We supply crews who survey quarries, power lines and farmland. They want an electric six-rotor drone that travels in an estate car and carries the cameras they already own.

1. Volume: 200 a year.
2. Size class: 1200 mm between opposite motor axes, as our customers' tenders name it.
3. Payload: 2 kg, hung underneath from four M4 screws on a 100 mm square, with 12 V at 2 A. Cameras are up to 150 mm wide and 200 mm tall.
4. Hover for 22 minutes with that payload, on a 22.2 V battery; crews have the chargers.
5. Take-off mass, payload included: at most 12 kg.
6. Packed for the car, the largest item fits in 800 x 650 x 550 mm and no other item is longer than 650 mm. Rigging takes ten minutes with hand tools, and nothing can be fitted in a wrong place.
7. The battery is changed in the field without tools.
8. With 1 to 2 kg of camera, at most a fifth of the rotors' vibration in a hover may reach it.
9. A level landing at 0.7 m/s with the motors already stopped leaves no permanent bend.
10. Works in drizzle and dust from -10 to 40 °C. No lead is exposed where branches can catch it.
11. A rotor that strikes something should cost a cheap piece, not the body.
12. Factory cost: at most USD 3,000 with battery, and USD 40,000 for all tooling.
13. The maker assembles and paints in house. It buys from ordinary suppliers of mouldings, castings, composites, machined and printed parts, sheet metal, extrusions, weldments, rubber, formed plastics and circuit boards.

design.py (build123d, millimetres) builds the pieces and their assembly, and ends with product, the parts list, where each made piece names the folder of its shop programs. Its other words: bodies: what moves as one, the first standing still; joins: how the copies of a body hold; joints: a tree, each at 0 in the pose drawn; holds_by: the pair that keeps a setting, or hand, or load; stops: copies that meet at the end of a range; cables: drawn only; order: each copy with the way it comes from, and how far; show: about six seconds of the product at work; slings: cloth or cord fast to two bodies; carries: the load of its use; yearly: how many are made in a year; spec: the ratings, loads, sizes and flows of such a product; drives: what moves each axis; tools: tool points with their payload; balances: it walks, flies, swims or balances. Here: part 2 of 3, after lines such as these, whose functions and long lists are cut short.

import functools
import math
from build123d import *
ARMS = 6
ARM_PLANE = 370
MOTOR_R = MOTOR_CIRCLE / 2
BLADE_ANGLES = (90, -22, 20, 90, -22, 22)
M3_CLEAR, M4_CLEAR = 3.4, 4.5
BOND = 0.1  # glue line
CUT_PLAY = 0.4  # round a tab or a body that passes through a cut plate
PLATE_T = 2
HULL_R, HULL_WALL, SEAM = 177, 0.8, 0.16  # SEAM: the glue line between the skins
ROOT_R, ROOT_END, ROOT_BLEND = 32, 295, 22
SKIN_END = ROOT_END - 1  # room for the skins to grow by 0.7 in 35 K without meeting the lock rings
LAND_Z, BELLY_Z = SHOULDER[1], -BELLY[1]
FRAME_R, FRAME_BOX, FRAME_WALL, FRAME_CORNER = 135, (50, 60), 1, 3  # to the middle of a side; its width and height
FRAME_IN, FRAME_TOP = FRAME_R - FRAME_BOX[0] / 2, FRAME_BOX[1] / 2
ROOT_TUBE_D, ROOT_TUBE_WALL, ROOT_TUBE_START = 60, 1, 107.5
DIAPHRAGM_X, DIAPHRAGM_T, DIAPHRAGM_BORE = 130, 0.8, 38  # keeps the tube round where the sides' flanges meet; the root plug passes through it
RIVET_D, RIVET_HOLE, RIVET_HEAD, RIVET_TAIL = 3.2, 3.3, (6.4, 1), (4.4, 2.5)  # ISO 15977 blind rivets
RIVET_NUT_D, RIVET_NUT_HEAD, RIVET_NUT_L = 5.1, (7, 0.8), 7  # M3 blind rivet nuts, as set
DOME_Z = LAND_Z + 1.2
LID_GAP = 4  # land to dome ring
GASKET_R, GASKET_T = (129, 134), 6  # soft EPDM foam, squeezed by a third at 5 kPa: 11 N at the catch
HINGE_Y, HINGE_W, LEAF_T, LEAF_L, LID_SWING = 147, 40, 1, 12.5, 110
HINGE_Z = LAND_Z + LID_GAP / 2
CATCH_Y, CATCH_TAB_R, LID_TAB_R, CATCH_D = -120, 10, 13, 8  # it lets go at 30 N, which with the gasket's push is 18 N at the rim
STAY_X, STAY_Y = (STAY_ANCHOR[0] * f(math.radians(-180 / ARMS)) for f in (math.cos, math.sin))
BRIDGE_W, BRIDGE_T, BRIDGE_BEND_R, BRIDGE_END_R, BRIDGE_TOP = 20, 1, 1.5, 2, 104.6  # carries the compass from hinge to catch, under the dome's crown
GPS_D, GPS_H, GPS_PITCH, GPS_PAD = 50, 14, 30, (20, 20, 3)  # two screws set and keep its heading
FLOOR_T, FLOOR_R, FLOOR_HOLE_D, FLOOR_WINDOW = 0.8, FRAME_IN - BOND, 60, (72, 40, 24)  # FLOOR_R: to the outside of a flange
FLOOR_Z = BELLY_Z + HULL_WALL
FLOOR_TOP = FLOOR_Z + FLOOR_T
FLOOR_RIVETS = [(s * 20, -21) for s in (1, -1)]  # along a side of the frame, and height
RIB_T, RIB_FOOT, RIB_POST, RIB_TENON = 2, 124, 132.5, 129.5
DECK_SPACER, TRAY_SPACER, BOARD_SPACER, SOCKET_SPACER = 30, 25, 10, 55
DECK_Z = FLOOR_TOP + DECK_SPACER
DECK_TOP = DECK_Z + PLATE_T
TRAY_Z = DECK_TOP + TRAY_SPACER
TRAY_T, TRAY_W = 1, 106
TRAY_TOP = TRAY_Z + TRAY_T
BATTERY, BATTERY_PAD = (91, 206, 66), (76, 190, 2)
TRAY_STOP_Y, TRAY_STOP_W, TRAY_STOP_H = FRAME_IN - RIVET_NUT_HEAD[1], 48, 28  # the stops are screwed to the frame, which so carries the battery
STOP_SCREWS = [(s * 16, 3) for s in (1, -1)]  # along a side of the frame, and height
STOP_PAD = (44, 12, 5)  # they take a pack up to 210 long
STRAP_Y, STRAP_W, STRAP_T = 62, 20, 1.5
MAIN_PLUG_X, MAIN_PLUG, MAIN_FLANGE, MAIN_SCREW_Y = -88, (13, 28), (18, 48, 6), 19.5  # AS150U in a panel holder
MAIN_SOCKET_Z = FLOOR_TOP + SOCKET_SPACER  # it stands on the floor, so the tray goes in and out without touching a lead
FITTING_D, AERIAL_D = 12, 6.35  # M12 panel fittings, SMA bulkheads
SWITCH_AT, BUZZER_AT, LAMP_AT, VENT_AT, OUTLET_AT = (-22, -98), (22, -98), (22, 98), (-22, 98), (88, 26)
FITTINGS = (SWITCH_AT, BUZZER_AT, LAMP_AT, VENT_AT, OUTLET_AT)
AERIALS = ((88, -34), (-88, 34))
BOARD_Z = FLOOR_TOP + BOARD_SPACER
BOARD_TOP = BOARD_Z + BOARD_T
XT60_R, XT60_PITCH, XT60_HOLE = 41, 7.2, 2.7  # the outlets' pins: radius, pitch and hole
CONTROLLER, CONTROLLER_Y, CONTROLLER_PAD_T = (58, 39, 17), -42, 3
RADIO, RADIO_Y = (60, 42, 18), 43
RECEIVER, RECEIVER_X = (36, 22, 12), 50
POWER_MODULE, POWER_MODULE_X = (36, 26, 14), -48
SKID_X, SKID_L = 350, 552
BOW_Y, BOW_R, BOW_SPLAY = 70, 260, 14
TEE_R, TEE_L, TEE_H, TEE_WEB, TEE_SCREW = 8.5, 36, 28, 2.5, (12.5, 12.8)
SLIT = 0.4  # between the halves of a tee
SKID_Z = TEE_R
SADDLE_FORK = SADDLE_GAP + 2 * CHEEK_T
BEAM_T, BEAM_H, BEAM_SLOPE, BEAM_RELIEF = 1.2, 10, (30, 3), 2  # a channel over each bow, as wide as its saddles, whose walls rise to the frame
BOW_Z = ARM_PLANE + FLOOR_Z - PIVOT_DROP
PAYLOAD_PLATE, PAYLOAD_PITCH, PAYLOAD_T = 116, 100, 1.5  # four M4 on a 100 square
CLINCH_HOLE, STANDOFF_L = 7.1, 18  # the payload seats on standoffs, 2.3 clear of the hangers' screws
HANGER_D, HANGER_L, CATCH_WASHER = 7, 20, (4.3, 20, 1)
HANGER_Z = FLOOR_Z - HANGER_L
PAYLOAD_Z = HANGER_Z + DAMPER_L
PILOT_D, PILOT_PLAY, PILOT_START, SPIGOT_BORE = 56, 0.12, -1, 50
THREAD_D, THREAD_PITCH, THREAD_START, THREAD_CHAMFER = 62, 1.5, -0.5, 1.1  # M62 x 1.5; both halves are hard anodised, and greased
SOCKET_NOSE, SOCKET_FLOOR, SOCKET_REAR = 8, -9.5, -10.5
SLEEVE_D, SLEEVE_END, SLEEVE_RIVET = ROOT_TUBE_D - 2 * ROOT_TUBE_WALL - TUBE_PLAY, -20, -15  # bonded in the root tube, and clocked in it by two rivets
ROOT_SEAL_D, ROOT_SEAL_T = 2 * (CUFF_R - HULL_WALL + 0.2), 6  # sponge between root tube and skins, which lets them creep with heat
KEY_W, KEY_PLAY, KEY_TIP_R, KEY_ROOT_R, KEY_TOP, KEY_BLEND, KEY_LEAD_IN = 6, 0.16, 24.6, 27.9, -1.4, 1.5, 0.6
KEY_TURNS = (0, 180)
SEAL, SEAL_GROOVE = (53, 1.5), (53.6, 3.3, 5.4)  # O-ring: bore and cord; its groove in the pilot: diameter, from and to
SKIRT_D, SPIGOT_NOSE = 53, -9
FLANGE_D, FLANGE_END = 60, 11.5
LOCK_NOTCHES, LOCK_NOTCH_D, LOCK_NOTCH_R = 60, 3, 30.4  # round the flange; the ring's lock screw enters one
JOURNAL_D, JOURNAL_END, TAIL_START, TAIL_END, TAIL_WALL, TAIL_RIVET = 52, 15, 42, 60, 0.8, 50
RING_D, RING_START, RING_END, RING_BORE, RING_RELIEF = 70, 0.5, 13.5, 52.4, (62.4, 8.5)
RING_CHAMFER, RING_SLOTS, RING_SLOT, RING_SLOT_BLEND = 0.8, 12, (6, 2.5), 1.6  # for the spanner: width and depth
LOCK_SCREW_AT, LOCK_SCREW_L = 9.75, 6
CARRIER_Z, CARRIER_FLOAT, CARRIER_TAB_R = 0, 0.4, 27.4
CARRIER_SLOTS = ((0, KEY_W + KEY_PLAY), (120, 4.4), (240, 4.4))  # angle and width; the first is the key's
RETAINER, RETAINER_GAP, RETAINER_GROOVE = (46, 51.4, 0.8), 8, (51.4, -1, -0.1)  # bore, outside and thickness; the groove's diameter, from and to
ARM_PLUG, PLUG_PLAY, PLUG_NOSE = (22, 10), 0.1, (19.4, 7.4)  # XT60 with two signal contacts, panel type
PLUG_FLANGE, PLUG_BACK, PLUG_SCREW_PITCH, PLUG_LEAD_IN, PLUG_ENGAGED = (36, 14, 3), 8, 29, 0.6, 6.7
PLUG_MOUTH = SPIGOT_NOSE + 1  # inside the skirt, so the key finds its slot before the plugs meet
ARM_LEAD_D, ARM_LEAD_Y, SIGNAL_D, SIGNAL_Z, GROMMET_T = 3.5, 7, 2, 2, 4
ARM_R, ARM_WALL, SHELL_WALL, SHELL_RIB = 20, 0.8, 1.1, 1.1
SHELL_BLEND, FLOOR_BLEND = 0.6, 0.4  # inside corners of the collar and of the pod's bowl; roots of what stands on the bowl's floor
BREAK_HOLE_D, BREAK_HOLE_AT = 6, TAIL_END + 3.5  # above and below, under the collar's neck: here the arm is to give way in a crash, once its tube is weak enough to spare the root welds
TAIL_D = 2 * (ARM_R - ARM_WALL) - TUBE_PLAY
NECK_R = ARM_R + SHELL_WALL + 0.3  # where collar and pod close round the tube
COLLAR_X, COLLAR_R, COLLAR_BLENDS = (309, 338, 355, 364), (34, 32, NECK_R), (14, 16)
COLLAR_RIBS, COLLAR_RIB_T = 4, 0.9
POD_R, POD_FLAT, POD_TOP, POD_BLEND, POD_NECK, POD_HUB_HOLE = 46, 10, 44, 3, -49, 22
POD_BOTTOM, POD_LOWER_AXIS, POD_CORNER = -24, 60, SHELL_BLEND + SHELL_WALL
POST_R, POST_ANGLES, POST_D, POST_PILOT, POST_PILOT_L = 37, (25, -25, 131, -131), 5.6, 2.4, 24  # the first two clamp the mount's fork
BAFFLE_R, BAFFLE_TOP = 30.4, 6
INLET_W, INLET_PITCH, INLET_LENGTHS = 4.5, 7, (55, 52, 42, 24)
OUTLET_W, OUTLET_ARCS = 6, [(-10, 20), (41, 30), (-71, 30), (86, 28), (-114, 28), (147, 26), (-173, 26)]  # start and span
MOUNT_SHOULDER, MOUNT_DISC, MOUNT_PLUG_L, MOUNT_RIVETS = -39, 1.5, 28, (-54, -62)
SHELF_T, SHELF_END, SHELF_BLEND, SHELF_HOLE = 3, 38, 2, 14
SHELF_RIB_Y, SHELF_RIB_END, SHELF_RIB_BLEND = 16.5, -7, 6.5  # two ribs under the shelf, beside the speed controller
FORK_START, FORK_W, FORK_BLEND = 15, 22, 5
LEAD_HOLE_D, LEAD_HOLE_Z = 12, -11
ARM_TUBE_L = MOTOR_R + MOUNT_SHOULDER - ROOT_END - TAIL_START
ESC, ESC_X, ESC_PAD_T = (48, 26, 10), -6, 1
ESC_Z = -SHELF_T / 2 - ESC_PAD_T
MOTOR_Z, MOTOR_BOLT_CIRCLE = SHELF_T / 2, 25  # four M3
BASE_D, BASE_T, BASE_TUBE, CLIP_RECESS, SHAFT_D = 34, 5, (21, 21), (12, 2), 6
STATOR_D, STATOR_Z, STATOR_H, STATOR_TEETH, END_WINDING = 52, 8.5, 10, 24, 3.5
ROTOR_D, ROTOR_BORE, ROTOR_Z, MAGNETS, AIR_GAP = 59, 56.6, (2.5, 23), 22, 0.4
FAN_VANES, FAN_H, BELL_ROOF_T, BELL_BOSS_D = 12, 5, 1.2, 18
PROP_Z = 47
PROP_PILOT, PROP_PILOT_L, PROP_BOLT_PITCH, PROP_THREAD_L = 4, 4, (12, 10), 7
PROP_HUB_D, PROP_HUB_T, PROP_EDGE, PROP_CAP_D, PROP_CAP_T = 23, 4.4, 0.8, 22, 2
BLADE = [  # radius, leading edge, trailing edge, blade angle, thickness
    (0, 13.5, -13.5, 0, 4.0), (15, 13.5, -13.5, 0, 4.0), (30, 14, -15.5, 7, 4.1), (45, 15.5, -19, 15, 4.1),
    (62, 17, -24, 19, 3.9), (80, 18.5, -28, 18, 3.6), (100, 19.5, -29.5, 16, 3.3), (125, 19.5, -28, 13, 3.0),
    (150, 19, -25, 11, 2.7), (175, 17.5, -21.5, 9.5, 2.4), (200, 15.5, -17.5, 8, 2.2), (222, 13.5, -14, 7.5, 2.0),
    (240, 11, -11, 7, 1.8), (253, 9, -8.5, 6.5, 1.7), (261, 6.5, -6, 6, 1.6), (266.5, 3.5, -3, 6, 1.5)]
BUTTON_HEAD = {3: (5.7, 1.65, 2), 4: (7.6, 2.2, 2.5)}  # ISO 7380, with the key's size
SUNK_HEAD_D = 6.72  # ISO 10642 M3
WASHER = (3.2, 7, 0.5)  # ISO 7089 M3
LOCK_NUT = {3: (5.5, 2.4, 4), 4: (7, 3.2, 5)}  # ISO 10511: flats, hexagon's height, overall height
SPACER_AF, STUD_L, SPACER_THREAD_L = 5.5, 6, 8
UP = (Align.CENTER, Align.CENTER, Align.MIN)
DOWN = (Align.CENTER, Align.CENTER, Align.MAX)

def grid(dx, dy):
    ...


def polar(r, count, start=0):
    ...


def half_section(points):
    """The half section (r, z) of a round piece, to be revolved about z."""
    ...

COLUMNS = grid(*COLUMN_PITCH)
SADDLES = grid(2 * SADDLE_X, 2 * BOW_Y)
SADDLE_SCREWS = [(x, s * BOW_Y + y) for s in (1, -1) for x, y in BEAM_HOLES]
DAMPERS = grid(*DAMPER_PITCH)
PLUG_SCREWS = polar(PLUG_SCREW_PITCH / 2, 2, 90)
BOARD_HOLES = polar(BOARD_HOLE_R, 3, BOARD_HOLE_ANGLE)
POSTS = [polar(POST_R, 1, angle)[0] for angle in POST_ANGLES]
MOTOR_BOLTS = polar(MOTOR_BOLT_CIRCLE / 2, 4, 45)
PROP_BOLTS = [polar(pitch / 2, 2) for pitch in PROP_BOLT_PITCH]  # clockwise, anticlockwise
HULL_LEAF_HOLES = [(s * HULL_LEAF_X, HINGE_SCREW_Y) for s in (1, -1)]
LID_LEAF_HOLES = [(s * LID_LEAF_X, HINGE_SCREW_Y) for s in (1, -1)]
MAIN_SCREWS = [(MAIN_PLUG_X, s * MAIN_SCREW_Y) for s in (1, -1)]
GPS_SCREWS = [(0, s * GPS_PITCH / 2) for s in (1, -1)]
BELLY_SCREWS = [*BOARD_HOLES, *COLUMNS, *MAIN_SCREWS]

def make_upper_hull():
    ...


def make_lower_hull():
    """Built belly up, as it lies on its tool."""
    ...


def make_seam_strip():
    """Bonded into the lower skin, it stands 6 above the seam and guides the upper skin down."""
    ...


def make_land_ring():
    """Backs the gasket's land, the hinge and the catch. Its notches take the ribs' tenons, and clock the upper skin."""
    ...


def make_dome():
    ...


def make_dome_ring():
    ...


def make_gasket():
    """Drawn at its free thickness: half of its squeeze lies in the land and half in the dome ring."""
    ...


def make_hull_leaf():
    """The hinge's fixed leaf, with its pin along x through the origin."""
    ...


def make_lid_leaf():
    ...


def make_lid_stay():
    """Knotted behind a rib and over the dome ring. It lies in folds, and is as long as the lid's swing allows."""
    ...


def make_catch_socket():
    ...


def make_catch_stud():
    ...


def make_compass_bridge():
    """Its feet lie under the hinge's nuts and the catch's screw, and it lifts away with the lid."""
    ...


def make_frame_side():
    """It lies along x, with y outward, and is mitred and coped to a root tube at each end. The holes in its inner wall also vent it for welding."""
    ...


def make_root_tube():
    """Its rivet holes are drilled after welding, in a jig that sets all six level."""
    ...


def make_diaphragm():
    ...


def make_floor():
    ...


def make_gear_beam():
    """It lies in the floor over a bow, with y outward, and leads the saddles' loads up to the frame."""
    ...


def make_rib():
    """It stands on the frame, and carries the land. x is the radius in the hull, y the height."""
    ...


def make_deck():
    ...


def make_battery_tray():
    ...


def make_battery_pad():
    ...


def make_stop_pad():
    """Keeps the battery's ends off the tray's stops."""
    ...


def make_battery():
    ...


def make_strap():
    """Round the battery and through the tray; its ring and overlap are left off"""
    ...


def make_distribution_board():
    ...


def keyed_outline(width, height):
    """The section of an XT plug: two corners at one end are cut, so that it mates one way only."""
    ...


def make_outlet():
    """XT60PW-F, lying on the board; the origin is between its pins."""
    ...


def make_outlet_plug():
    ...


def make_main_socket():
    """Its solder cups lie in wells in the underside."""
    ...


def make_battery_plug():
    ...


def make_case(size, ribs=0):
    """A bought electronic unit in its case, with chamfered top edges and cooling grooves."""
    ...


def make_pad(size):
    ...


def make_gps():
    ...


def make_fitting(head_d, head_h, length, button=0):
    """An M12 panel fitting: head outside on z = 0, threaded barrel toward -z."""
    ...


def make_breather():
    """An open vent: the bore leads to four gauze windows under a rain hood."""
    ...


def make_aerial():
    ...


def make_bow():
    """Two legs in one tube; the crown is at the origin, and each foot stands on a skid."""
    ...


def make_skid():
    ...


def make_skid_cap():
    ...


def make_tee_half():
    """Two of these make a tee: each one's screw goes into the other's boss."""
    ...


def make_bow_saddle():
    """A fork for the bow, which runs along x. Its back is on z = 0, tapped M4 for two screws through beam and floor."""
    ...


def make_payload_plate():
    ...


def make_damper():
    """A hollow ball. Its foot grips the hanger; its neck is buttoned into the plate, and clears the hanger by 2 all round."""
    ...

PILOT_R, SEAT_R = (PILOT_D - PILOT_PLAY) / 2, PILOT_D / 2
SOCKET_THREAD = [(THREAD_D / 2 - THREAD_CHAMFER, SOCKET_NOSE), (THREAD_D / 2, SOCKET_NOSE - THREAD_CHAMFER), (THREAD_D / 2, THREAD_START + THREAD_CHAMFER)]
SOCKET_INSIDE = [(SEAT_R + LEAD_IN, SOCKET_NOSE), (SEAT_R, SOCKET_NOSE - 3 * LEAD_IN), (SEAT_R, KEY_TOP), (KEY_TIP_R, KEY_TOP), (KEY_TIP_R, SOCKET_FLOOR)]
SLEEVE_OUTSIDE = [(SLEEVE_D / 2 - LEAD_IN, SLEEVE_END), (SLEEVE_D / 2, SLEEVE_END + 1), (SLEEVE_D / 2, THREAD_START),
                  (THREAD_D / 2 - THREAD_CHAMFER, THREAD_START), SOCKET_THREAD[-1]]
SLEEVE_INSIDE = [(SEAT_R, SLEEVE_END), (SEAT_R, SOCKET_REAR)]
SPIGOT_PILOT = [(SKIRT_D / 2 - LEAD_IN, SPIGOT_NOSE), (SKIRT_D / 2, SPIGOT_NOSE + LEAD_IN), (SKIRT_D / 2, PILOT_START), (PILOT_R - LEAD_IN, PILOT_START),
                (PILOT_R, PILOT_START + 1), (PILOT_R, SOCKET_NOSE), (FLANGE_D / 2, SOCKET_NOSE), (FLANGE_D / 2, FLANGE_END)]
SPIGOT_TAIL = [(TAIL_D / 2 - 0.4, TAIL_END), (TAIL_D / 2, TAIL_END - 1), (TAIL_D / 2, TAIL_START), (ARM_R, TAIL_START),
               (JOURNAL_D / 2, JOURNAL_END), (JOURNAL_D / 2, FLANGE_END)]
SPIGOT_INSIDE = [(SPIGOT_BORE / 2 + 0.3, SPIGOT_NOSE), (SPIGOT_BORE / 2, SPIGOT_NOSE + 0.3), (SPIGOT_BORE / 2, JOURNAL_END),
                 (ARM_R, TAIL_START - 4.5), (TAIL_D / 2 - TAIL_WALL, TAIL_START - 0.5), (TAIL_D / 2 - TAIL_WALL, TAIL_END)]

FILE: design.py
def plug_window():
    with BuildSketch() as window:
        RectangleRounded(ARM_PLUG[1] + 2 * PLUG_PLAY, ARM_PLUG[0] + 2 * PLUG_PLAY, 1.6)
    return window.sketch


def key_pocket(blend=KEY_BLEND):
    """The room for the spigot's skirt, milled out of the socket all round the key."""
    with BuildSketch() as pocket:
        Circle(KEY_ROOT_R)
        Rectangle(PILOT_D, KEY_W, align=(Align.MIN, Align.CENTER), mode=Mode.SUBTRACT)
        fillet(pocket.vertices().group_by(Axis.X)[-1], blend)
        Circle(KEY_TIP_R)
    return pocket.sketch


def make_socket():
    """The root tube seats behind its thread. Its bulkhead holds the root plug and shuts the hull."""
    with BuildPart() as socket:
        revolve(half_section(SOCKET_THREAD[:-1] + SLEEVE_OUTSIDE[::-1] + SLEEVE_INSIDE + [(0, SOCKET_REAR), (0, SOCKET_FLOOR)] + SOCKET_INSIDE[::-1]), Axis.Z)
        extrude(Pos(0, 0, SOCKET_FLOOR) * key_pocket(), KEY_TOP - SOCKET_FLOOR, dir=(0, 0, 1), mode=Mode.SUBTRACT)
        extrude(plug_window(), -SLEEVE_END, dir=(0, 0, -1), mode=Mode.SUBTRACT)
        with Locations(*PLUG_SCREWS):
            Hole(M3_CLEAR / 2)
        with Locations((0, 0, SLEEVE_RIVET)):
            Cylinder(RIVET_HOLE / 2, 2 * SLEEVE_D, rotation=(90, 0, 0), mode=Mode.SUBTRACT)
    return socket.part


def make_root_seal():
    with BuildPart() as seal:
        Cylinder(ROOT_SEAL_D / 2, ROOT_SEAL_T, align=UP)
        Hole(ROOT_TUBE_D / 2)
    return seal.part


def make_spigot():
    """The arm's tube is bonded over its tail, up to the shoulder; two rivets in line with the key's slot clock and hold it."""
    mouth = (KEY_W + KEY_PLAY) / 2 + KEY_LEAD_IN
    with BuildPart() as spigot:
        revolve(half_section(SPIGOT_PILOT + SPIGOT_TAIL[::-1] + SPIGOT_INSIDE[::-1]), Axis.Z)
        for r, (d, start, end) in ((PILOT_R + 1, SEAL_GROOVE), (0, RETAINER_GROOVE)):
            revolve(half_section([(r, start), (d / 2, start), (d / 2, end), (r, end)]), Axis.Z, mode=Mode.SUBTRACT)
        for angle, width in CARRIER_SLOTS:
            with Locations((0, 0, CARRIER_Z + PLATE_T)):
                Box(PILOT_D, width, PILOT_D, rotation=(0, 0, angle), align=(Align.MIN, Align.CENTER, Align.MAX), mode=Mode.SUBTRACT)
        with BuildSketch(Plane.YZ):
            Polygon((-mouth, SPIGOT_NOSE), (mouth, SPIGOT_NOSE), (0, SPIGOT_NOSE + mouth), align=None)
        extrude(amount=PILOT_D, mode=Mode.SUBTRACT)
        with PolarLocations(LOCK_NOTCH_R, LOCK_NOTCHES):
            Hole(LOCK_NOTCH_D / 2)
        with Locations((0, 0, TAIL_RIVET)):
            Cylinder(RIVET_HOLE / 2, 2 * TAIL_D, rotation=(0, 90, 0), mode=Mode.SUBTRACT)
    return spigot.part


def spanner_slot():
    with BuildSketch() as slot:
        with Locations((RING_D / 2 - RING_SLOT[1], 0)):
            RectangleRounded(RING_SLOT[0] + 2, RING_SLOT[0], RING_SLOT_BLEND, align=(Align.MIN, Align.CENTER))
    return slot.sketch


def make_lock_ring():
    """Its lip draws the spigot's flange onto the socket. The slots take the spanner, and give a grip to the hand."""
    r = RING_D / 2
    with BuildPart() as ring:
        revolve(half_section([(THREAD_D / 2, RING_START), (r, RING_START), (r, RING_END), (RING_BORE / 2, RING_END), (RING_BORE / 2, FLANGE_END),
                              (RING_RELIEF[0] / 2, FLANGE_END), (RING_RELIEF[0] / 2, RING_RELIEF[1]), (THREAD_D / 2, RING_RELIEF[1])]), Axis.Z)
        chamfer([e for e in ring.edges().filter_by(GeomType.CIRCLE) if e.radius > r - 0.1], RING_CHAMFER)
        with BuildSketch():
            with PolarLocations(0, RING_SLOTS, 180 / RING_SLOTS):
                add(spanner_slot())
        extrude(amount=RING_END, mode=Mode.SUBTRACT)
        with Locations(Plane.YZ.offset(r) * Pos(0, LOCK_SCREW_AT)):
            Hole(1.5, 7)
    return ring.part


def make_lock_screw():
    """ISO 4027 M3, with its cone point at the origin."""
    with BuildPart() as screw:
        revolve(half_section([(0, 0), (0.375, 0), (1.5, 1.125), (1.5, LOCK_SCREW_L), (0, LOCK_SCREW_L)]), Axis.Z)
        with BuildSketch(Plane.XY.offset(LOCK_SCREW_L)):
            RegularPolygon(0.75, 6, major_radius=False)
        extrude(amount=-2, mode=Mode.SUBTRACT)
    return screw.part


def make_plug_carrier():
    """Its three tabs lie in the spigot's slots, which clock it."""
    with BuildPart() as carrier:
        with BuildSketch():
            Circle(SPIGOT_BORE / 2 - CARRIER_FLOAT)
            for angle, width in CARRIER_SLOTS:
                Rectangle(CARRIER_TAB_R, width - 2 * CARRIER_FLOAT, rotation=angle, align=(Align.MIN, Align.CENTER))
            add(plug_window(), mode=Mode.SUBTRACT)
            with Locations(*PLUG_SCREWS):
                Circle(M3_CLEAR / 2, mode=Mode.SUBTRACT)
        extrude(amount=PLATE_T)
    return carrier.part


def make_retaining_ring():
    with BuildPart() as ring:
        add(make_sleeve(*RETAINER))
        Box(PILOT_D, RETAINER_GAP, PILOT_D, rotation=(0, 0, 60), align=(Align.MIN, Align.CENTER, Align.CENTER), mode=Mode.SUBTRACT)
    return ring.part


def make_grommet():
    """Holds the leads in the spigot's tail, and keeps the pod's damp from the contacts."""
    with BuildPart() as grommet:
        Cylinder(TAIL_D / 2 - TAIL_WALL - BOND, GROMMET_T, align=UP)
        with GridLocations(0, 2 * ARM_LEAD_Y, 1, 2):
            Hole(ARM_LEAD_D / 2)
        with Locations((-SIGNAL_Z, 0)):
            Hole(SIGNAL_D / 2)
    return grommet.part


def plug_body(length):
    """The flange lies under z = 0, with two M3 nuts moulded in; the body stands this far out through the panel."""
    with BuildPart() as body:
        with BuildSketch(Plane.XY.offset(-PLUG_BACK)):
            RectangleRounded(*ARM_PLUG[::-1], 1.5)
        extrude(amount=PLUG_BACK + length)
        with BuildSketch():
            RectangleRounded(PLUG_FLANGE[1], PLUG_FLANGE[0], 6)
        extrude(amount=-PLUG_FLANGE[2])
        with Locations(*PLUG_SCREWS):
            Hole(1.5)
    return body.part


def make_root_plug():
    with BuildPart() as plug:
        add(plug_body(PLUG_MOUTH - 1 - SOCKET_REAR))
        extrude(Rot(0, 0, 90) * keyed_outline(*PLUG_NOSE), PLUG_MOUTH + PLUG_ENGAGED - SOCKET_REAR, dir=(0, 0, 1))
        chamfer(plug.edges().group_by(Axis.Z)[-1], PLUG_LEAD_IN)
    return plug.part


def make_arm_plug():
    length = CARRIER_Z + PLATE_T - PLUG_MOUTH
    with BuildPart() as plug:
        add(plug_body(length))
        cavity = Pos(0, 0, length) * Rot(0, 0, -90) * keyed_outline(*(size + 2 * PLUG_PLAY for size in PLUG_NOSE))
        extrude(cavity, PLUG_ENGAGED + 0.5, dir=(0, 0, -1), mode=Mode.SUBTRACT)
        chamfer(plug.faces().sort_by(Axis.Z)[-1].inner_wires()[0].edges(), PLUG_LEAD_IN)
    return plug.part


def make_arm_tube():
    """From the spigot's shoulder outward. All its holes are drilled in one jig; the outer two lie underneath."""
    with BuildPart() as tube:
        Cylinder(ARM_R, ARM_TUBE_L, align=UP)
        Hole(ARM_R - ARM_WALL)
        for d, z in ((RIVET_HOLE, TAIL_RIVET), (BREAK_HOLE_D, BREAK_HOLE_AT)):
            with Locations((0, 0, z - TAIL_START)):
                Cylinder(d / 2, 4 * ARM_R, rotation=(0, 90, 0), mode=Mode.SUBTRACT)
        with Locations(*[(0, 0, ARM_TUBE_L + x - MOUNT_SHOULDER) for x in MOUNT_RIVETS]):
            Cylinder(RIVET_HOLE / 2, 2 * ARM_R, rotation=(0, 90, 0), align=UP, mode=Mode.SUBTRACT)
    return tube.part


def collar_form(inset=0):
    """Solid, along z from its wide end. inset gives the inside of its wall."""
    z = [x - COLLAR_X[0] for x in COLLAR_X]
    neck = NECK_R - inset * (NECK_R - ARM_R - BOND) / SHELL_WALL
    corners = [(COLLAR_R[1] - inset, z[1] - inset / 3), (neck + 0.15, z[2] - inset / 3)]
    with BuildPart() as form:
        with BuildSketch(Plane.XZ) as outline:
            Polygon((0, 0), (COLLAR_R[0] - inset, 0), *corners, (neck, z[3]), (0, z[3]), align=None)
            for corner, radius in zip(corners, (COLLAR_BLENDS[0] - inset, COLLAR_BLENDS[1] + inset)):
                fillet(outline.vertices().sort_by_distance(corner)[0], radius)
        revolve(axis=Axis.Z)
    return form.part


def make_collar():
    """Slides down the tube over the rivets, until its ribs meet the spigot's cone. The ribs run out into the neck's bore."""
    start, length = COLLAR_X[0] - ROOT_END, COLLAR_X[3] - COLLAR_X[0]
    core = [(0, 0), (JOURNAL_D / 2 + 2 * BOND, 0), (JOURNAL_D / 2 + BOND, JOURNAL_END - start), (ARM_R + 0.6, TAIL_START - start - 2),
            (ARM_R + 0.4, COLLAR_X[2] - COLLAR_X[0]), (ARM_R + BOND, length), (0, length)]
    with BuildPart() as ribs:
        with BuildSketch():
            with PolarLocations(COLLAR_R[1] - 6, COLLAR_RIBS, 180 / COLLAR_RIBS):
                Rectangle(20, COLLAR_RIB_T)
        extrude(amount=length - 2, taper=-0.5)
        add(collar_form(SHELL_WALL / 2), mode=Mode.INTERSECT)
    with BuildPart() as collar:
        add(collar_form())
        add(collar_form(SHELL_WALL), mode=Mode.SUBTRACT)
        add(ribs.part)
        fillet(collar.edges(Select.NEW).filter_by_position(Axis.Z, 1, length), SHELL_BLEND)
        revolve(half_section(core), Axis.Z, mode=Mode.SUBTRACT)
    return collar.part


# ======== Pod and motor mount; the origin is on the motor's axis, and x points outward

MOUNT_END = MOUNT_SHOULDER - MOUNT_PLUG_L
MOUNT_PLUG = [(TAIL_D / 2 - 0.4, MOUNT_END), (TAIL_D / 2, MOUNT_END + 1), (TAIL_D / 2, MOUNT_SHOULDER), (ARM_R, MOUNT_SHOULDER)]
MOUNT_BORE_R = TAIL_D / 2 - TAIL_WALL


def fork_gap(play=0):
    """Between the prongs of the mount's shelf."""
    with BuildSketch() as gap:
        with Locations((FORK_START + play, 0)):
            RectangleRounded(SHELF_END, FORK_W - 2 * play, FORK_BLEND, align=(Align.MIN, Align.CENTER))
    return gap.sketch


def shelf_pocket():
    """Between the ribs under the shelf."""
    with BuildSketch() as pocket:
        with Locations((MOUNT_SHOULDER + MOUNT_DISC, 0)):
            RectangleRounded(SHELF_END + SHELF_RIB_BLEND, 2 * SHELF_RIB_Y, SHELF_RIB_BLEND, align=(Align.MIN, Align.CENTER))
    return pocket.sketch


def make_motor_mount():
    """Turned and milled from a bar of the tube's diameter. It leads the heat of motor and controller into the tube, in the propeller's wash."""
    section = [*MOUNT_PLUG, (ARM_R, SHELF_END), (0, SHELF_END), (0, MOUNT_SHOULDER), (MOUNT_BORE_R, MOUNT_SHOULDER), (MOUNT_BORE_R, MOUNT_END)]
    with BuildPart() as pocket:
        extrude(Pos(0, 0, -SHELF_T / 2) * shelf_pocket(), ARM_R, dir=(0, 0, -1))
        fillet(pocket.edges().group_by(Axis.Z)[-1], SHELF_BLEND)
    with BuildPart() as mount:
        revolve(Face(Wire.make_polygon([(x, r) for r, x in section])), Axis.X)
        with BuildSketch(Plane.XZ):
            with Locations((MOUNT_SHOULDER + MOUNT_DISC, SHELF_T / 2)):
                RectangleRounded(3 * SHELF_END, 2 * ARM_R, SHELF_BLEND, align=(Align.MIN, Align.MIN))
            with Locations((SHELF_RIB_END, -SHELF_T / 2)):
                Rectangle(3 * SHELF_END, 2 * ARM_R, align=(Align.MIN, Align.MAX))
        extrude(amount=2 * ARM_R, both=True, mode=Mode.SUBTRACT)
        add(pocket.part, mode=Mode.SUBTRACT)
        extrude(fork_gap(), SHELF_T, both=True, mode=Mode.SUBTRACT)
        Hole(SHELF_HOLE / 2)
        with Locations(*POSTS[:2]):
            Hole(M3_CLEAR / 2)
        with Locations(Plane.XY.offset(-SHELF_T / 2).reverse()), Locations(*MOTOR_BOLTS):
            CounterSinkHole(M3_CLEAR / 2, SUNK_HEAD_D / 2, counter_sink_angle=90)
        with Locations((MOUNT_SHOULDER, 0, LEAD_HOLE_Z)):
            Cylinder(LEAD_HOLE_D / 2, 3 * MOUNT_DISC, rotation=(0, 90, 0), mode=Mode.SUBTRACT)
        with Locations(*[(x, 0, 0) for x in MOUNT_RIVETS]):
            Cylinder(RIVET_HOLE / 2, 2 * ARM_R, align=DOWN, mode=Mode.SUBTRACT)
    return mount.part


def pod_egg(side, inset):
    """The pod's round body as its upper (side 1) or lower (-1) half has it, with its mirror image."""
    height = (POD_TOP if side > 0 else POD_LOWER_AXIS) - inset
    with BuildPart() as egg:
        with BuildSketch(Plane.XZ) as outline:
            with BuildLine():
                EllipticalCenterArc((POD_FLAT, 0), POD_R - POD_FLAT - inset, height, start_angle=-90, arc_size=180)
                Polyline((POD_FLAT, height), (0, height), (0, -height), (POD_FLAT, -height))
            make_face()
            if side < 0:  # the bowl's flat floor
                Rectangle(4 * POD_R, -2 * (POD_BOTTOM + inset), mode=Mode.INTERSECT)
                fillet(outline.vertices().group_by(Axis.X)[-1], POD_CORNER - inset)
        revolve(axis=Axis.Z)
    return egg.part


@functools.cache
def pod_form(side):
    """One half of the pod, solid, with the neck that closes round the tube."""
    with BuildPart() as form:
        add(pod_egg(side, 0))
        with BuildSketch(Plane.XZ if side < 0 else Plane.XZ.rotated((180, 0, 0))):
            Polygon((POD_NECK - 0.8, 0), (0, 0), (0, NECK_R), (POD_NECK, NECK_R), align=None)
        revolve(axis=Axis.X)
        fillet(form.edges(Select.NEW), POD_BLEND)
        split(bisect_by=Plane.XY, keep=Keep.TOP if side > 0 else Keep.BOTTOM)
    return form.part


def pod_shell(side):
    with BuildPart() as shell:
        add(pod_form(side))
        add(pod_egg(side, SHELL_WALL), mode=Mode.SUBTRACT)
        Cylinder(ARM_R + BOND, 2 * POD_R, rotation=(0, -90, 0), align=UP, mode=Mode.SUBTRACT)
    return shell.part


def make_upper_pod():
    """The roof, with four posts for thread-forming screws."""
    with BuildPart() as posts:
        with Locations(*[(x, y, SHELF_T / 2) for x, y in POSTS]):
            Cone(POST_D / 2, POST_D / 2 + 0.4, POD_TOP, align=UP)
        with BuildSketch(Plane.XY.offset(SHELF_T)):
            with Locations(*[Rot(0, 0, angle) * Pos(POST_R + 6, 0) for angle in POST_ANGLES]):
                Rectangle(12, SHELL_RIB)
        extrude(amount=POD_TOP, taper=-0.6)
        add(pod_egg(1, SHELL_WALL / 2), mode=Mode.INTERSECT)
    with BuildPart() as pod:
        add(pod_shell(1))
        add(posts.part)
        with Locations(*[(x, y, SHELF_T / 2) for x, y in POSTS]):
            Cone(POST_PILOT / 2, POST_PILOT / 2 - 0.2, POST_PILOT_L, align=UP, mode=Mode.SUBTRACT)
        Hole(POD_HUB_HOLE / 2)
    return pod.part


def make_lower_pod():
    """The bowl. Air enters inside its baffle and leaves outside it; a rib backs the speed controller."""
    floor = POD_BOTTOM + SHELL_WALL / 2
    with BuildPart() as inside:
        revolve(half_section([(BAFFLE_R - 0.3, floor), (BAFFLE_R + SHELL_RIB + 0.3, floor), (BAFFLE_R + SHELL_RIB, BAFFLE_TOP), (BAFFLE_R, BAFFLE_TOP)]), Axis.Z)
        with Locations(*[(x, y, floor) for x, y in POSTS]):
            Cone(POST_D / 2 + 0.3, POST_D / 2, SHELF_T / 2 - floor, align=UP)
        with BuildSketch(Plane.XY.offset(-SHELF_T / 2)):  # room for the shelf
            Rectangle(2 * POD_R, 2 * (ARM_R + CUT_PLAY))
            add(fork_gap(2 * CUT_PLAY), mode=Mode.SUBTRACT)
        extrude(amount=2 * BAFFLE_TOP, taper=-1, mode=Mode.SUBTRACT)
        with BuildSketch(Plane.XY.offset(LEAD_HOLE_Z - SHELF_T)):  # and for its ribs, the controller and the leads
            with Locations((-POD_R / 2, 0)):
                Rectangle(POD_R, 2 * (ARM_R + CUT_PLAY))
        extrude(amount=ARM_R, taper=-1, mode=Mode.SUBTRACT)
        with BuildSketch(Plane.XY.offset(ESC_Z - ESC[2] + 2)):
            with Locations((ESC_X, 0)):
                Rectangle(18, SHELL_RIB)
        extrude(amount=floor - ESC_Z + ESC[2] - 2, taper=-0.6)
    with BuildPart() as pod:
        add(pod_shell(-1))
        add(inside.part)
        fillet(pod.edges(Select.NEW), FLOOR_BLEND)
        with BuildSketch(Plane.XY.offset(POD_BOTTOM)):
            for k, length in enumerate(INLET_LENGTHS):
                with GridLocations(0, (2 * k + 1) * INLET_PITCH, 1, 2):
                    SlotOverall(length, INLET_W)
            for start, span in OUTLET_ARCS:
                SlotArc(Edge.make_circle(POST_R, start_angle=start, end_angle=start + span), OUTLET_W)
        extrude(amount=SHELL_WALL, dir=(0, 0, 1), mode=Mode.SUBTRACT)
        with Locations(*[(x, y, POD_BOTTOM) for x, y in POSTS]):
            Cone(1.55, 1.8, SHELF_T / 2 - POD_BOTTOM, align=UP, mode=Mode.SUBTRACT)
    return pod.part


def make_speed_controller():
    """Heat plate on z = 0, two capacitors at the supply end, three phase sockets at the other."""
    with BuildPart() as esc:
        with Locations((4, 0, 0)):
            Box(ESC[0] - 16, ESC[1], ESC[2] - 2, align=UP)
        fillet(esc.edges().filter_by(Axis.X).group_by(Axis.Z)[-1], 2)
        Box(ESC[0], ESC[1] - 4, 2, align=UP)
        with Locations((-ESC[0] / 2, 0, 5.5)), GridLocations(0, 11, 1, 2):
            Cylinder(4.5, 14, rotation=(0, 90, 0), align=UP)
        with Locations((-ESC[0] / 2, 0, 0)):
            Box(6, 4, ESC[2], align=(Align.MIN, Align.CENTER, Align.MIN))
        with Locations((ESC[0] / 2, 0, 4)), GridLocations(0, 5, 1, 3):
            Cylinder(2.2, 6, rotation=(0, 90, 0), align=DOWN)
    return esc.part


# ======== Motor and propeller

def make_stator():
    """The motor's fixed part: base, bearing tube and wound teeth."""
    with BuildPart() as stator:
        Cylinder(BASE_D / 2, BASE_T, align=UP)
        with Locations(*MOTOR_BOLTS):
            Hole(1.5)
        Cylinder(BASE_TUBE[0] / 2, BASE_TUBE[1], align=UP)
        with Locations((0, 0, STATOR_Z)):
            Cylinder(15.5, STATOR_H, align=UP)
            with PolarLocations(19.8, STATOR_TEETH):
                Box(10, 2.4, STATOR_H, align=UP)
                with Locations((5.5, 0, 0)):
                    Box(1.2, 5.2, STATOR_H, align=UP)
                with Locations((0, 0, -END_WINDING)):
                    Box(8, 3.8, STATOR_H + 2 * END_WINDING, align=UP)
        Hole(SHAFT_D / 2 + 0.03)
        Hole(CLIP_RECESS[0] / 2, CLIP_RECESS[1])
    return stator.part


def make_bell(bolts):
    """The motor's turning part: magnets, a radial fan under its roof, the propeller's seat, and the shaft with its clip."""
    seat, roof, r = PROP_Z - MOTOR_Z, ROTOR_Z[1] + FAN_H, PROP_PILOT / 2 - 0.025
    clip, hub = CLIP_RECESS[1] - 0.05, BASE_TUBE[1] + 0.05
    with BuildPart() as bell:
        revolve(half_section([(0, 0.5), (SHAFT_D / 2, 0.5), (SHAFT_D / 2, clip - 0.7), (5.5, clip - 0.7), (5.5, clip), (SHAFT_D / 2, clip), (SHAFT_D / 2, hub),
                              (5, hub), (5, roof), (ROTOR_D / 2, roof), (ROTOR_D / 2, roof + BELL_ROOF_T), (BELL_BOSS_D / 2, roof + 2 * BELL_ROOF_T),
                              (BELL_BOSS_D / 2, seat), (r, seat), (r, seat + PROP_PILOT_L - 0.4), (r - 0.4, seat + PROP_PILOT_L), (0, seat + PROP_PILOT_L)]), Axis.Z)
        with Locations((0, 0, ROTOR_Z[1])), PolarLocations(ROTOR_D / 2 - 0.1, FAN_VANES):
            Box(15, 1.2, FAN_H, align=(Align.MAX, Align.CENTER, Align.MIN))
        with BuildSketch(Plane.XY.offset(ROTOR_Z[0])):
            Circle(ROTOR_D / 2)
            Circle(ROTOR_BORE / 2, mode=Mode.SUBTRACT)
        extrude(amount=ROTOR_Z[1] - ROTOR_Z[0])
        with Locations((0, 0, STATOR_Z - 0.5)), PolarLocations(STATOR_D / 2 + AIR_GAP, MAGNETS):
            Box(2.2, 6, STATOR_H + 1, align=(Align.MIN, Align.CENTER, Align.MIN))
        with Locations(*[(x, y, seat) for x, y in bolts]):
            Cylinder(1.5, PROP_THREAD_L, align=DOWN, mode=Mode.SUBTRACT)
    return bell.part


def blade_stations(hand):
    """From tip to tip: x, the edge at -y, the edge at +y, the thickness, and where along the chord that lies.
    hand 1 turns anticlockwise seen from above."""
    stations = []
    for s, (r, lead, trail, angle, thick) in [(-1, row) for row in BLADE[:0:-1]] + [(1, row) for row in BLADE]:
        edges = [(hand * s * y, PROP_HUB_T / 2 + y * math.tan(math.radians(angle))) for y in (trail, lead)]
        stations.append((s * r, *sorted(edges), thick, hand * s * min(r / 45, 1)))
    return stations


def blade_section(x, left, right, thick, bias):
    """An aerofoil with a blunt land at each edge; it is flat underneath, except at the hub."""
    def side(rise, way):
        points = []
        for k in range(9):
            t = k / 8
            swell = 4 * t * (1 - t) * (1 + 0.7 * bias * (2 * t - 1)) / (1 + 0.1 * bias * bias)
            points.append(Vector(x, left[0] + t * (right[0] - left[0]), left[1] + t * (right[1] - left[1]) + way * (PROP_EDGE / 2 + rise * swell)))
        return points
    under = 0.5 - 0.45 * abs(bias)
    top, bottom = side((thick - PROP_EDGE) * (1 - under), 1), side((thick - PROP_EDGE) * under, -1)[::-1]
    even = list(range(9))
    return Face(Wire([Edge.make_spline(top, parameters=even), Edge.make_line(top[-1], bottom[0]),
                      Edge.make_spline(bottom, parameters=even), Edge.make_line(bottom[-1], top[0])]))


def blade_form(hand):
    with BuildPart() as form:
        loft([blade_section(*station) for station in blade_stations(hand)])
    return form.part

def make_propeller(hand):
    with BuildPart() as prop:
        add(blade_form(hand))
        revolve(half_section([(0, 0), (PROP_HUB_D / 2 - 0.3, 0), (PROP_HUB_D / 2, PROP_HUB_T / 2), (PROP_HUB_D / 2 - 0.3, PROP_HUB_T), (0, PROP_HUB_T)]), Axis.Z)
        Hole(PROP_PILOT / 2)
        with Locations(*PROP_BOLTS[hand > 0]):
            Hole(3.2 / 2)
    return prop.part


def make_propeller_cap():
    """It fits both hands: the anticlockwise pair of holes lies across the clockwise one."""
    with BuildPart() as cap:
        Cylinder(PROP_CAP_D / 2, PROP_CAP_T, align=UP)
        with Locations(*[at for k, pitch in enumerate(PROP_BOLT_PITCH) for at in polar(pitch / 2, 2, 90 * k)]):
            Hole(M3_CLEAR / 2)
    return cap.part


# ======== Standard parts

def make_screw(d, length):
    """ISO 7380 button head."""
    head, height, key = BUTTON_HEAD[d]
    with BuildPart() as screw:
        with BuildSketch(Plane.XZ):
            with BuildLine():
                Polyline((0.2 * head, height), (0, height), (0, -length), (d / 2, -length), (d / 2, 0), (head / 2, 0), (head / 2, 0.15 * height))
                RadiusArc((head / 2, 0.15 * height), (0.2 * head, height), -0.6 * head)
            make_face()
        revolve(axis=Axis.Z)
        with BuildSketch(Plane.XY.offset(height)):
            RegularPolygon(key / 2, 6, major_radius=False)
        extrude(amount=-0.6 * height, mode=Mode.SUBTRACT)
    return screw.part


def make_sunk_screw(length):
    """ISO 10642 M3."""
    with BuildPart() as screw:
        revolve(half_section([(0, 0), (SUNK_HEAD_D / 2, 0), (1.5, 1.5 - SUNK_HEAD_D / 2), (1.5, -length), (0, -length)]), Axis.Z)
        with BuildSketch():
            RegularPolygon(1, 6, major_radius=False)
        extrude(amount=-1.1, mode=Mode.SUBTRACT)
    return screw.part


def make_tapping_screw(length):
    with BuildPart() as screw:
        Cylinder(2.75, 2.4, align=UP)
        fillet(screw.edges().sort_by(Axis.Z)[-1], 1.2)
        Cylinder(1.45, length, align=DOWN)
        with Locations((0, 0, 2.4)), PolarLocations(0, 2, angular_range=180):
            Box(3, 0.6, 2.4, mode=Mode.SUBTRACT)
    return screw.part


def make_rivet(grip):
    """A blind rivet as set: its head on z = 0, its tail upset behind the grip."""
    (head, high), (tail, deep), r = RIVET_HEAD, RIVET_TAIL, RIVET_HOLE / 2
    with BuildPart() as rivet:
        revolve(half_section([(0, high), (r, high), (head / 2, 0.3), (head / 2, 0), (r, 0), (r, -grip - 0.1), (tail / 2, -grip - 0.2),
                              (tail / 2, -grip - deep / 2), (RIVET_D / 2, -grip - deep), (0, -grip - deep)]), Axis.Z)
    return rivet.part


def make_rivet_nut():
    """As set in the frame's wall: its head on z = 0, its barrel upset behind the wall."""
    (head, high), r = RIVET_NUT_HEAD, RIVET_NUT_D / 2
    with BuildPart() as nut:
        revolve(half_section([(1.5, high), (head / 2, high), (head / 2, 0), (r, 0), (r, -FRAME_WALL), (head / 2 - 0.2, -FRAME_WALL - 0.1),
                              (r, -FRAME_WALL - 1.4), (r, -RIVET_NUT_L), (1.5, -RIVET_NUT_L)]), Axis.Z)
    return nut.part


def make_nut(d, flats, height, collar=0):
    with BuildPart() as nut:
        with BuildSketch():
            RegularPolygon(flats / 2, 6, major_radius=False)
        extrude(amount=height)
        if collar:
            Cylinder(0.47 * flats, collar, align=UP)
        Hole(d / 2)
    return nut.part


def make_spacer(length, stud=0):
    """M3 hexagon spacer, tapped at z = 0; the other end is tapped too, or has a stud."""
    with BuildPart() as spacer:
        with BuildSketch():
            RegularPolygon(SPACER_AF / 2, 6, major_radius=False)
        extrude(amount=length)
        if stud:
            Cylinder(1.5, length + stud, align=UP)
        with Locations(*[(0, 0, z) for z in ((0,) if stud else (0, length))]):
            Hole(1.5, SPACER_THREAD_L)
    return spacer.part


def make_sleeve(bore, outside, length):
    """Washers, standoffs, hangers and retaining rings."""
    with BuildPart() as sleeve:
        Cylinder(outside / 2, length, align=UP)
        Hole(bore / 2)
    return sleeve.part


def make_seal():
    """Drawn round, midway between its groove's floor and the socket's bore."""
    with BuildPart() as seal:
        Torus((SEAL_GROOVE[0] + PILOT_D) / 4, SEAL[1] / 2)
    return seal.part


# ======== Places

HULL = Pos(0, 0, ARM_PLANE)
TOP = HULL * Rot(0, 0, 180)  # the upper skin and the lid, with the hinge at the nose
FLIP = Rot(180, 0, 0)
ARM_AT = [Rot(0, 0, 360 / ARMS * k) * HULL for k in range(ARMS)]
COUPLINGS = [arm * Pos(ROOT_END, 0, 0) * Rot(0, 90, 0) for arm in ARM_AT]  # z outward, x down
KEYED = [at * Rot(0, 0, KEY_TURNS[k % 2]) for k, at in enumerate(COUPLINGS)]
PODS = [arm * Pos(MOTOR_R, 0, 0) for arm in ARM_AT]
BAYS = [arm * Rot(0, 0, 180 / ARMS) for arm in ARM_AT]
HUBS = [Pos(x, y, ARM_PLANE + PROP_Z) * Rot(0, 0, angle) for (x, y), angle in zip(polar(MOTOR_R, ARMS), BLADE_ANGLES)]
TEES = [Pos(x, y, SKID_Z) * Rot(0, 0, 0 if x > 0 else 180) * Rot(0, -BOW_SPLAY, 0) for x, y in grid(2 * SKID_X, 2 * BOW_Y)]
PIVOTS = [Pos(x, y, BOW_Z) * Rot(math.copysign(90, y), 0, 0) for x, y in SADDLES]  # z toward the other bow
TEE_PLANE = Location(Plane.YZ)
BATTERY_Z = TRAY_TOP + BATTERY_PAD[2]
CONTROLLER_Z = DECK_TOP + CONTROLLER_PAD_T
LAND_UNDER = LAND_Z - HULL_WALL - PLATE_T
LID_TOP = LAND_Z + LID_GAP + PLATE_T + BRIDGE_T
SIDES = [bay * Rot(0, 0, -90) for bay in BAYS]  # x along a side of the frame, y outward
STOP_SIDES = SIDES[1::3]  # the two that the tray's stops face
FITTING_L, OUTLET_L = 18, 12
PLUG_START = XT60_R + 7.7
AERIAL_NUT, CATCH_NUT, FITTING_NUT = (8, 2), (13, 4), (17, 4)


def in_hull(places, z, turn=Location()):
    return [HULL * Pos(x, y, z) * turn for x, y in places]


def on_top(places, z, turn=Location()):
    return [TOP * Pos(x, y, z) * turn for x, y in places]


def on_sides(sides, y, places):
    """On a wall that lies this far out, looking inward."""
    return [side * Pos(x, y, z) * Rot(90, 0, 0) for side in sides for x, z in places]


def in_pods(z, places=((0, 0),), turn=Location()):
    return [pod * Pos(x, y, z) * turn for pod in PODS for x, y in places]


def on_rotors(z):
    return [hub * Pos(0, 0, z - PROP_Z) for hub in HUBS]


if __name__ == "__main__":
    screws = {size: make_screw(*size) for size in ((3, 5), (3, 6), (3, 10), (3, 12), (4, 8), (4, 25))}
    lock_nuts, washer = {d: make_nut(d, *size) for d, size in LOCK_NUT.items()}, make_sleeve(*WASHER)
    tee_screw, pod_screw, sunk_screw = make_tapping_screw(9.5), make_tapping_screw(32), make_sunk_screw(8)
    frame_side, root_tube, root_seal, seam_strip = make_frame_side(), make_root_tube(), make_root_seal(), make_seam_strip()
    diaphragm, gear_beam, rivet_nut, floor_rivet = make_diaphragm(), make_gear_beam(), make_rivet_nut(), make_rivet(FLOOR_T + BOND + FRAME_WALL)
    root_rivet, arm_rivet = make_rivet(ROOT_TUBE_D / 2 - SEAT_R), make_rivet(ARM_R - MOUNT_BORE_R)
    rib, strap, outlet, outlet_plug, aerial = make_rib(), make_strap(), make_outlet(), make_outlet_plug(), make_aerial()
    stop_pad, lid_stay, grommet = make_stop_pad(), make_lid_stay(), make_grommet()
    bow, skid, skid_cap, tee_half = make_bow(), make_skid(), make_skid_cap(), make_tee_half()
    bow_saddle, damper, standoff = make_bow_saddle(), make_damper(), make_sleeve(4, CLINCH_HOLE, STANDOFF_L)
    hanger, catch_washer = make_sleeve(4, HANGER_D, HANGER_L), make_sleeve(*CATCH_WASHER)
    fitting_nut, aerial_nut = make_nut(FITTING_D, *FITTING_NUT), make_nut(AERIAL_D, *AERIAL_NUT)
    board_spacer, deck_spacer = make_spacer(BOARD_SPACER), make_spacer(DECK_SPACER)
    tray_spacer, socket_spacer = make_spacer(TRAY_SPACER, STUD_L), make_spacer(SOCKET_SPACER)
    socket, spigot, lock_ring, lock_screw, seal = make_socket(), make_spigot(), make_lock_ring(), make_lock_screw(), make_seal()
    carrier, retainer, root_plug, arm_plug = make_plug_carrier(), make_retaining_ring(), make_root_plug(), make_arm_plug()
    arm_tube, collar, upper_pod, lower_pod = make_arm_tube(), make_collar(), make_upper_pod(), make_lower_pod()
    esc, esc_pad = make_speed_controller(), make_pad((ESC[0] - 4, ESC[1] - 4, ESC_PAD_T))
    motor_mount, stator, bell_cw, bell_ccw = make_motor_mount(), make_stator(), make_bell(PROP_BOLTS[0]), make_bell(PROP_BOLTS[1])
    propeller_cw, propeller_ccw, propeller_cap = make_propeller(-1), make_propeller(1), make_propeller_cap()
    tee_halves = [tee * Rot(0, 0, turn) * TEE_PLANE for turn in (0, 180) for tee in TEES]

    assembly = Compound(children=[
        HULL * FLIP * make_lower_hull(),  # Lower hull-1
        TOP * make_upper_hull(),  # Upper hull-1
        HULL * Pos(0, 0, FLOOR_Z) * make_floor(),  # Floor-1
        *[HULL * Rot(0, 0, turn) * Pos(0, BOW_Y, FLOOR_TOP) * gear_beam for turn in (0, 180)],  # Gear beam
        *[side * Pos(0, FRAME_R, 0) * frame_side for side in SIDES],  # Frame side
        *[at * Pos(0, 0, THREAD_START) * root_tube for at in COUPLINGS],  # Root tube
        *[at * Pos(0, 0, DIAPHRAGM_X - ROOT_END) * diaphragm for at in COUPLINGS],  # Diaphragm
        *[bay * Rot(90, 0, 0) * Pos(0, 0, -RIB_T / 2) * rib for bay in BAYS],  # Rib
        *[at * floor_rivet for at in on_sides(SIDES, FLOOR_R - FLOOR_T, FLOOR_RIVETS)],  # Floor rivet
        *[at * rivet_nut for at in on_sides(STOP_SIDES, FRAME_IN, STOP_SCREWS)],  # Rivet nut
        *[bay * seam_strip for bay in BAYS],  # Seam strip
        TOP * Pos(0, 0, LAND_UNDER) * make_land_ring(),  # Land ring-1
        TOP * Pos(0, 0, DOME_Z) * make_dome(),  # Dome-1
        TOP * Pos(0, 0, LAND_Z + LID_GAP) * make_dome_ring(),  # Dome ring-1
        TOP * Pos(0, 0, LAND_Z + (LID_GAP - GASKET_T) / 2) * make_gasket(),  # Gasket-1
        TOP * Pos(0, HINGE_Y, HINGE_Z) * make_hull_leaf(),  # Hull leaf-1
        TOP * Pos(0, HINGE_Y, HINGE_Z) * make_lid_leaf(),  # Lid leaf-1
        *[at * screws[3, 10] for at in on_top(HULL_LEAF_HOLES, LAND_Z + LEAF_T)],  # Hinge screw
        *[at * washer for at in on_top(HULL_LEAF_HOLES, LAND_UNDER, FLIP)],  # Hinge washer
        *[at * lock_nuts[3] for at in on_top(HULL_LEAF_HOLES, LAND_UNDER - WASHER[2], FLIP)],  # Hinge nut
        *[at * screws[3, 10] for at in on_top(LID_LEAF_HOLES, LAND_Z + LID_GAP - LEAF_T, FLIP)],  # Lid screw
        *[at * lock_nuts[3] for at in on_top(LID_LEAF_HOLES, LID_TOP)],  # Lid nut
        *[TOP * Pos(x, 0, 0) * lid_stay for x in (STAY_X, -STAY_X)],  # Lid stay
        TOP * Pos(0, CATCH_Y, LID_TOP) * screws[3, 6],  # Catch screw-1
        TOP * Pos(0, CATCH_Y, LAND_Z) * make_catch_socket(),  # Catch socket-1
        TOP * Pos(0, CATCH_Y, LAND_Z + LID_GAP) * make_catch_stud(),  # Catch stud-1
        TOP * Pos(0, CATCH_Y, LAND_UNDER) * FLIP * make_nut(CATCH_D, *CATCH_NUT),  # Catch nut-1
        TOP * make_compass_bridge(),  # Compass bridge-1
        TOP * Pos(0, 0, BRIDGE_TOP) * make_gps(),  # GPS and compass-1
        *[at * screws[3, 6] for at in on_top(GPS_SCREWS, BRIDGE_TOP - BRIDGE_T, FLIP)],  # Compass screw
        TOP * Pos(0, 0, BRIDGE_TOP + GPS_H) * make_pad(GPS_PAD),  # Compass pad-1

        *[at * board_spacer for at in in_hull(BOARD_HOLES, FLOOR_TOP)],  # Board spacer
        *[at * deck_spacer for at in in_hull(COLUMNS, FLOOR_TOP)],  # Deck spacer
        *[at * screws[3, 6] for at in in_hull(BELLY_SCREWS, FLOOR_Z, FLIP)],  # Belly screw
        HULL * Pos(0, 0, BOARD_Z) * make_distribution_board(),  # Distribution board-1
        *[at * screws[3, 5] for at in in_hull(BOARD_HOLES, BOARD_TOP)],  # Board screw
        *[arm * Pos(XT60_R, 0, BOARD_TOP) * outlet for arm in ARM_AT],  # Outlet
        *[arm * Pos(PLUG_START, 0, BOARD_TOP + 4.2) * outlet_plug for arm in ARM_AT],  # Outlet plug
        HULL * Pos(0, 0, DECK_Z) * make_deck(),  # Deck-1
        HULL * Pos(0, CONTROLLER_Y, DECK_TOP) * make_pad((CONTROLLER[0] - 6, CONTROLLER[1] - 6, CONTROLLER_PAD_T)),  # Damping pad-1
        HULL * Pos(0, CONTROLLER_Y, CONTROLLER_Z) * make_case(CONTROLLER),  # Flight controller-1
        HULL * Pos(0, RADIO_Y, DECK_TOP) * make_case(RADIO, 11),  # Data radio-1
        HULL * Pos(RECEIVER_X, 0, DECK_TOP) * make_case(RECEIVER),  # Receiver-1
        HULL * Pos(POWER_MODULE_X, 0, DECK_TOP) * make_case(POWER_MODULE, 6),  # Power module-1
        *[at * tray_spacer for at in in_hull(COLUMNS, TRAY_Z, FLIP)],  # Tray spacer
        HULL * Pos(0, 0, TRAY_Z) * make_battery_tray(),  # Battery tray-1
        *[at * screws[3, 6] for at in in_hull(COLUMNS, TRAY_TOP)],  # Tray screw
        *[at * screws[3, 10] for at in on_sides(STOP_SIDES, TRAY_STOP_Y - TRAY_T, STOP_SCREWS)],  # Stop screw
        *[at * socket_spacer for at in in_hull(MAIN_SCREWS, FLOOR_TOP)],  # Socket spacer
        HULL * Pos(MAIN_PLUG_X, 0, MAIN_SOCKET_Z) * make_main_socket(),  # Main socket-1
        *[at * screws[3, 12] for at in in_hull(MAIN_SCREWS, MAIN_SOCKET_Z + MAIN_FLANGE[2])],  # Socket screw
        HULL * Pos(MAIN_PLUG_X, 0, MAIN_SOCKET_Z + 11.5) * make_battery_plug(),  # Battery plug-1
        HULL * Pos(0, 0, TRAY_TOP) * make_battery_pad(),  # Battery pad-1
        *[at * stop_pad for at in on_sides(STOP_SIDES, TRAY_STOP_Y - TRAY_T, [(0, TRAY_Z + TRAY_STOP_H - 1 - STOP_PAD[1] / 2)])],  # Stop pad
        HULL * Pos(0, 0, BATTERY_Z) * make_battery(),  # Battery-1
        *[HULL * Pos(0, y, TRAY_Z) * strap for y in (STRAP_Y, -STRAP_Y)],  # Battery strap
        HULL * Pos(*SWITCH_AT, BELLY_Z) * FLIP * make_fitting(16, 2, FITTING_L, 9),  # Safety switch-1
        HULL * Pos(*BUZZER_AT, BELLY_Z) * FLIP * make_fitting(16, 3, FITTING_L),  # Buzzer-1
        HULL * Pos(*LAMP_AT, BELLY_Z) * FLIP * make_fitting(16, 8, FITTING_L),  # Tail lamp-1
        HULL * Pos(*VENT_AT, BELLY_Z) * FLIP * make_breather(),  # Breather-1
        HULL * Pos(*OUTLET_AT, BELLY_Z) * FLIP * make_fitting(16, 3, OUTLET_L, 11),  # Payload socket-1
        *[at * fitting_nut for at in in_hull(FITTINGS, FLOOR_TOP)],  # Fitting nut
        *[at * aerial for at in in_hull(AERIALS, BELLY_Z, FLIP)],  # Aerial
        *[at * aerial_nut for at in in_hull(AERIALS, FLOOR_TOP)],  # Aerial nut

        *[at * bow_saddle for at in in_hull(SADDLES, FLOOR_Z, FLIP)],  # Bow saddle
        *[at * screws[4, 8] for at in in_hull(SADDLE_SCREWS, FLOOR_TOP + BEAM_T)],  # Saddle screw
        *[Pos(0, y, BOW_Z) * bow for y in (BOW_Y, -BOW_Y)],  # Bow
        *[at * Pos(0, 0, SADDLE_FORK / 2) * screws[4, 25] for at in PIVOTS],  # Pivot screw
        *[at * FLIP * Pos(0, 0, SADDLE_FORK / 2) * lock_nuts[4] for at in PIVOTS],  # Pivot nut
        *[Pos(s * SKID_X, 0, SKID_Z) * Rot(0, -s * BOW_SPLAY, 0) * Rot(90, 0, 0) * skid for s in (1, -1)],  # Skid
        *[Pos(x, y, SKID_Z) * Rot(-math.copysign(90, y), 0, 0) * skid_cap for x, y in grid(2 * SKID_X, SKID_L)],  # Skid cap
        *[at * tee_half for at in tee_halves],  # Tee half
        *[at * Pos(-TEE_SCREW[0], TEE_SCREW[1], TEE_WEB + SLIT / 2) * tee_screw for at in tee_halves],  # Tee screw
        *[at * hanger for at in in_hull(DAMPERS, HANGER_Z)],  # Hanger
        *[at * screws[4, 8] for at in in_hull(DAMPERS, FLOOR_TOP)],  # Hanger screw
        *[at * damper for at in in_hull(DAMPERS, HANGER_Z)],  # Damper
        HULL * Pos(0, 0, PAYLOAD_Z) * make_payload_plate(),  # Payload plate-1
        *[at * standoff for at in in_hull(grid(PAYLOAD_PITCH, PAYLOAD_PITCH), PAYLOAD_Z + PAYLOAD_T, FLIP)],  # Payload standoff
        *[at * catch_washer for at in in_hull(DAMPERS, HANGER_Z, FLIP)],  # Catch washer
        *[at * screws[4, 8] for at in in_hull(DAMPERS, HANGER_Z - CATCH_WASHER[2], FLIP)],  # Damper screw

        *[at * socket for at in KEYED],  # Socket
        *[at * Rot(s * 90, 0, 0) * Pos(0, s * SLEEVE_RIVET, ROOT_TUBE_D / 2) * root_rivet for at in COUPLINGS for s in (1, -1)],  # Root rivet
        *[at * Pos(0, 0, SKIN_END - ROOT_END - ROOT_SEAL_T) * root_seal for at in COUPLINGS],  # Root seal
        *[at * Pos(0, 0, SOCKET_REAR) * root_plug for at in COUPLINGS],  # Root plug
        *[at * Pos(x, y, SOCKET_FLOOR) * screws[3, 5] for at in COUPLINGS for x, y in PLUG_SCREWS],  # Root plug screw
        *[at * Pos(0, 0, CARRIER_Z) * carrier for at in KEYED],  # Plug carrier
        *[at * Pos(0, 0, CARRIER_Z + PLATE_T) * FLIP * arm_plug for at in COUPLINGS],  # Arm plug
        *[at * Pos(x, y, CARRIER_Z) * FLIP * screws[3, 6] for at in COUPLINGS for x, y in PLUG_SCREWS],  # Arm plug screw
        *[at * Pos(0, 0, RETAINER_GROOVE[1]) * retainer for at in KEYED],  # Retaining ring
        *[at * Pos(0, 0, sum(SEAL_GROOVE[1:]) / 2) * seal for at in COUPLINGS],  # Coupling seal
        *[at * spigot for at in KEYED],  # Spigot
        *[at * Pos(0, 0, TAIL_END - GROMMET_T) * grommet for at in COUPLINGS],  # Grommet
        *[at * lock_ring for at in COUPLINGS],  # Lock ring
        *[at * Pos(LOCK_NOTCH_R - LOCK_NOTCH_D / 2 + 0.05, 0, LOCK_SCREW_AT) * Rot(0, 90, 0) * lock_screw for at in COUPLINGS],  # Lock screw
        *[at * Pos(0, 0, TAIL_START) * arm_tube for at in COUPLINGS],  # Arm tube
        *[at * Pos(s * ARM_R, 0, TAIL_RIVET) * Rot(0, s * 90, 0) * arm_rivet for at in COUPLINGS for s in (1, -1)],  # Spigot rivet
        *[at * Pos(0, 0, COLLAR_X[0] - ROOT_END) * collar for at in COUPLINGS],  # Collar
        *[pod * motor_mount for pod in PODS],  # Motor mount
        *[at * arm_rivet for at in in_pods(-ARM_R, [(x, 0) for x in MOUNT_RIVETS], FLIP)],  # Mount rivet
        *[at * esc_pad for at in in_pods(ESC_Z, [(ESC_X, 0)])],  # Thermal pad
        *[at * esc for at in in_pods(ESC_Z, [(ESC_X, 0)], FLIP)],  # Speed controller
        *[pod * upper_pod for pod in PODS],  # Upper pod
        *[pod * lower_pod for pod in PODS],  # Lower pod
        *[at * pod_screw for at in in_pods(POD_BOTTOM, POSTS, FLIP)],  # Pod screw

        *[at * stator for at in in_pods(MOTOR_Z)],  # Stator
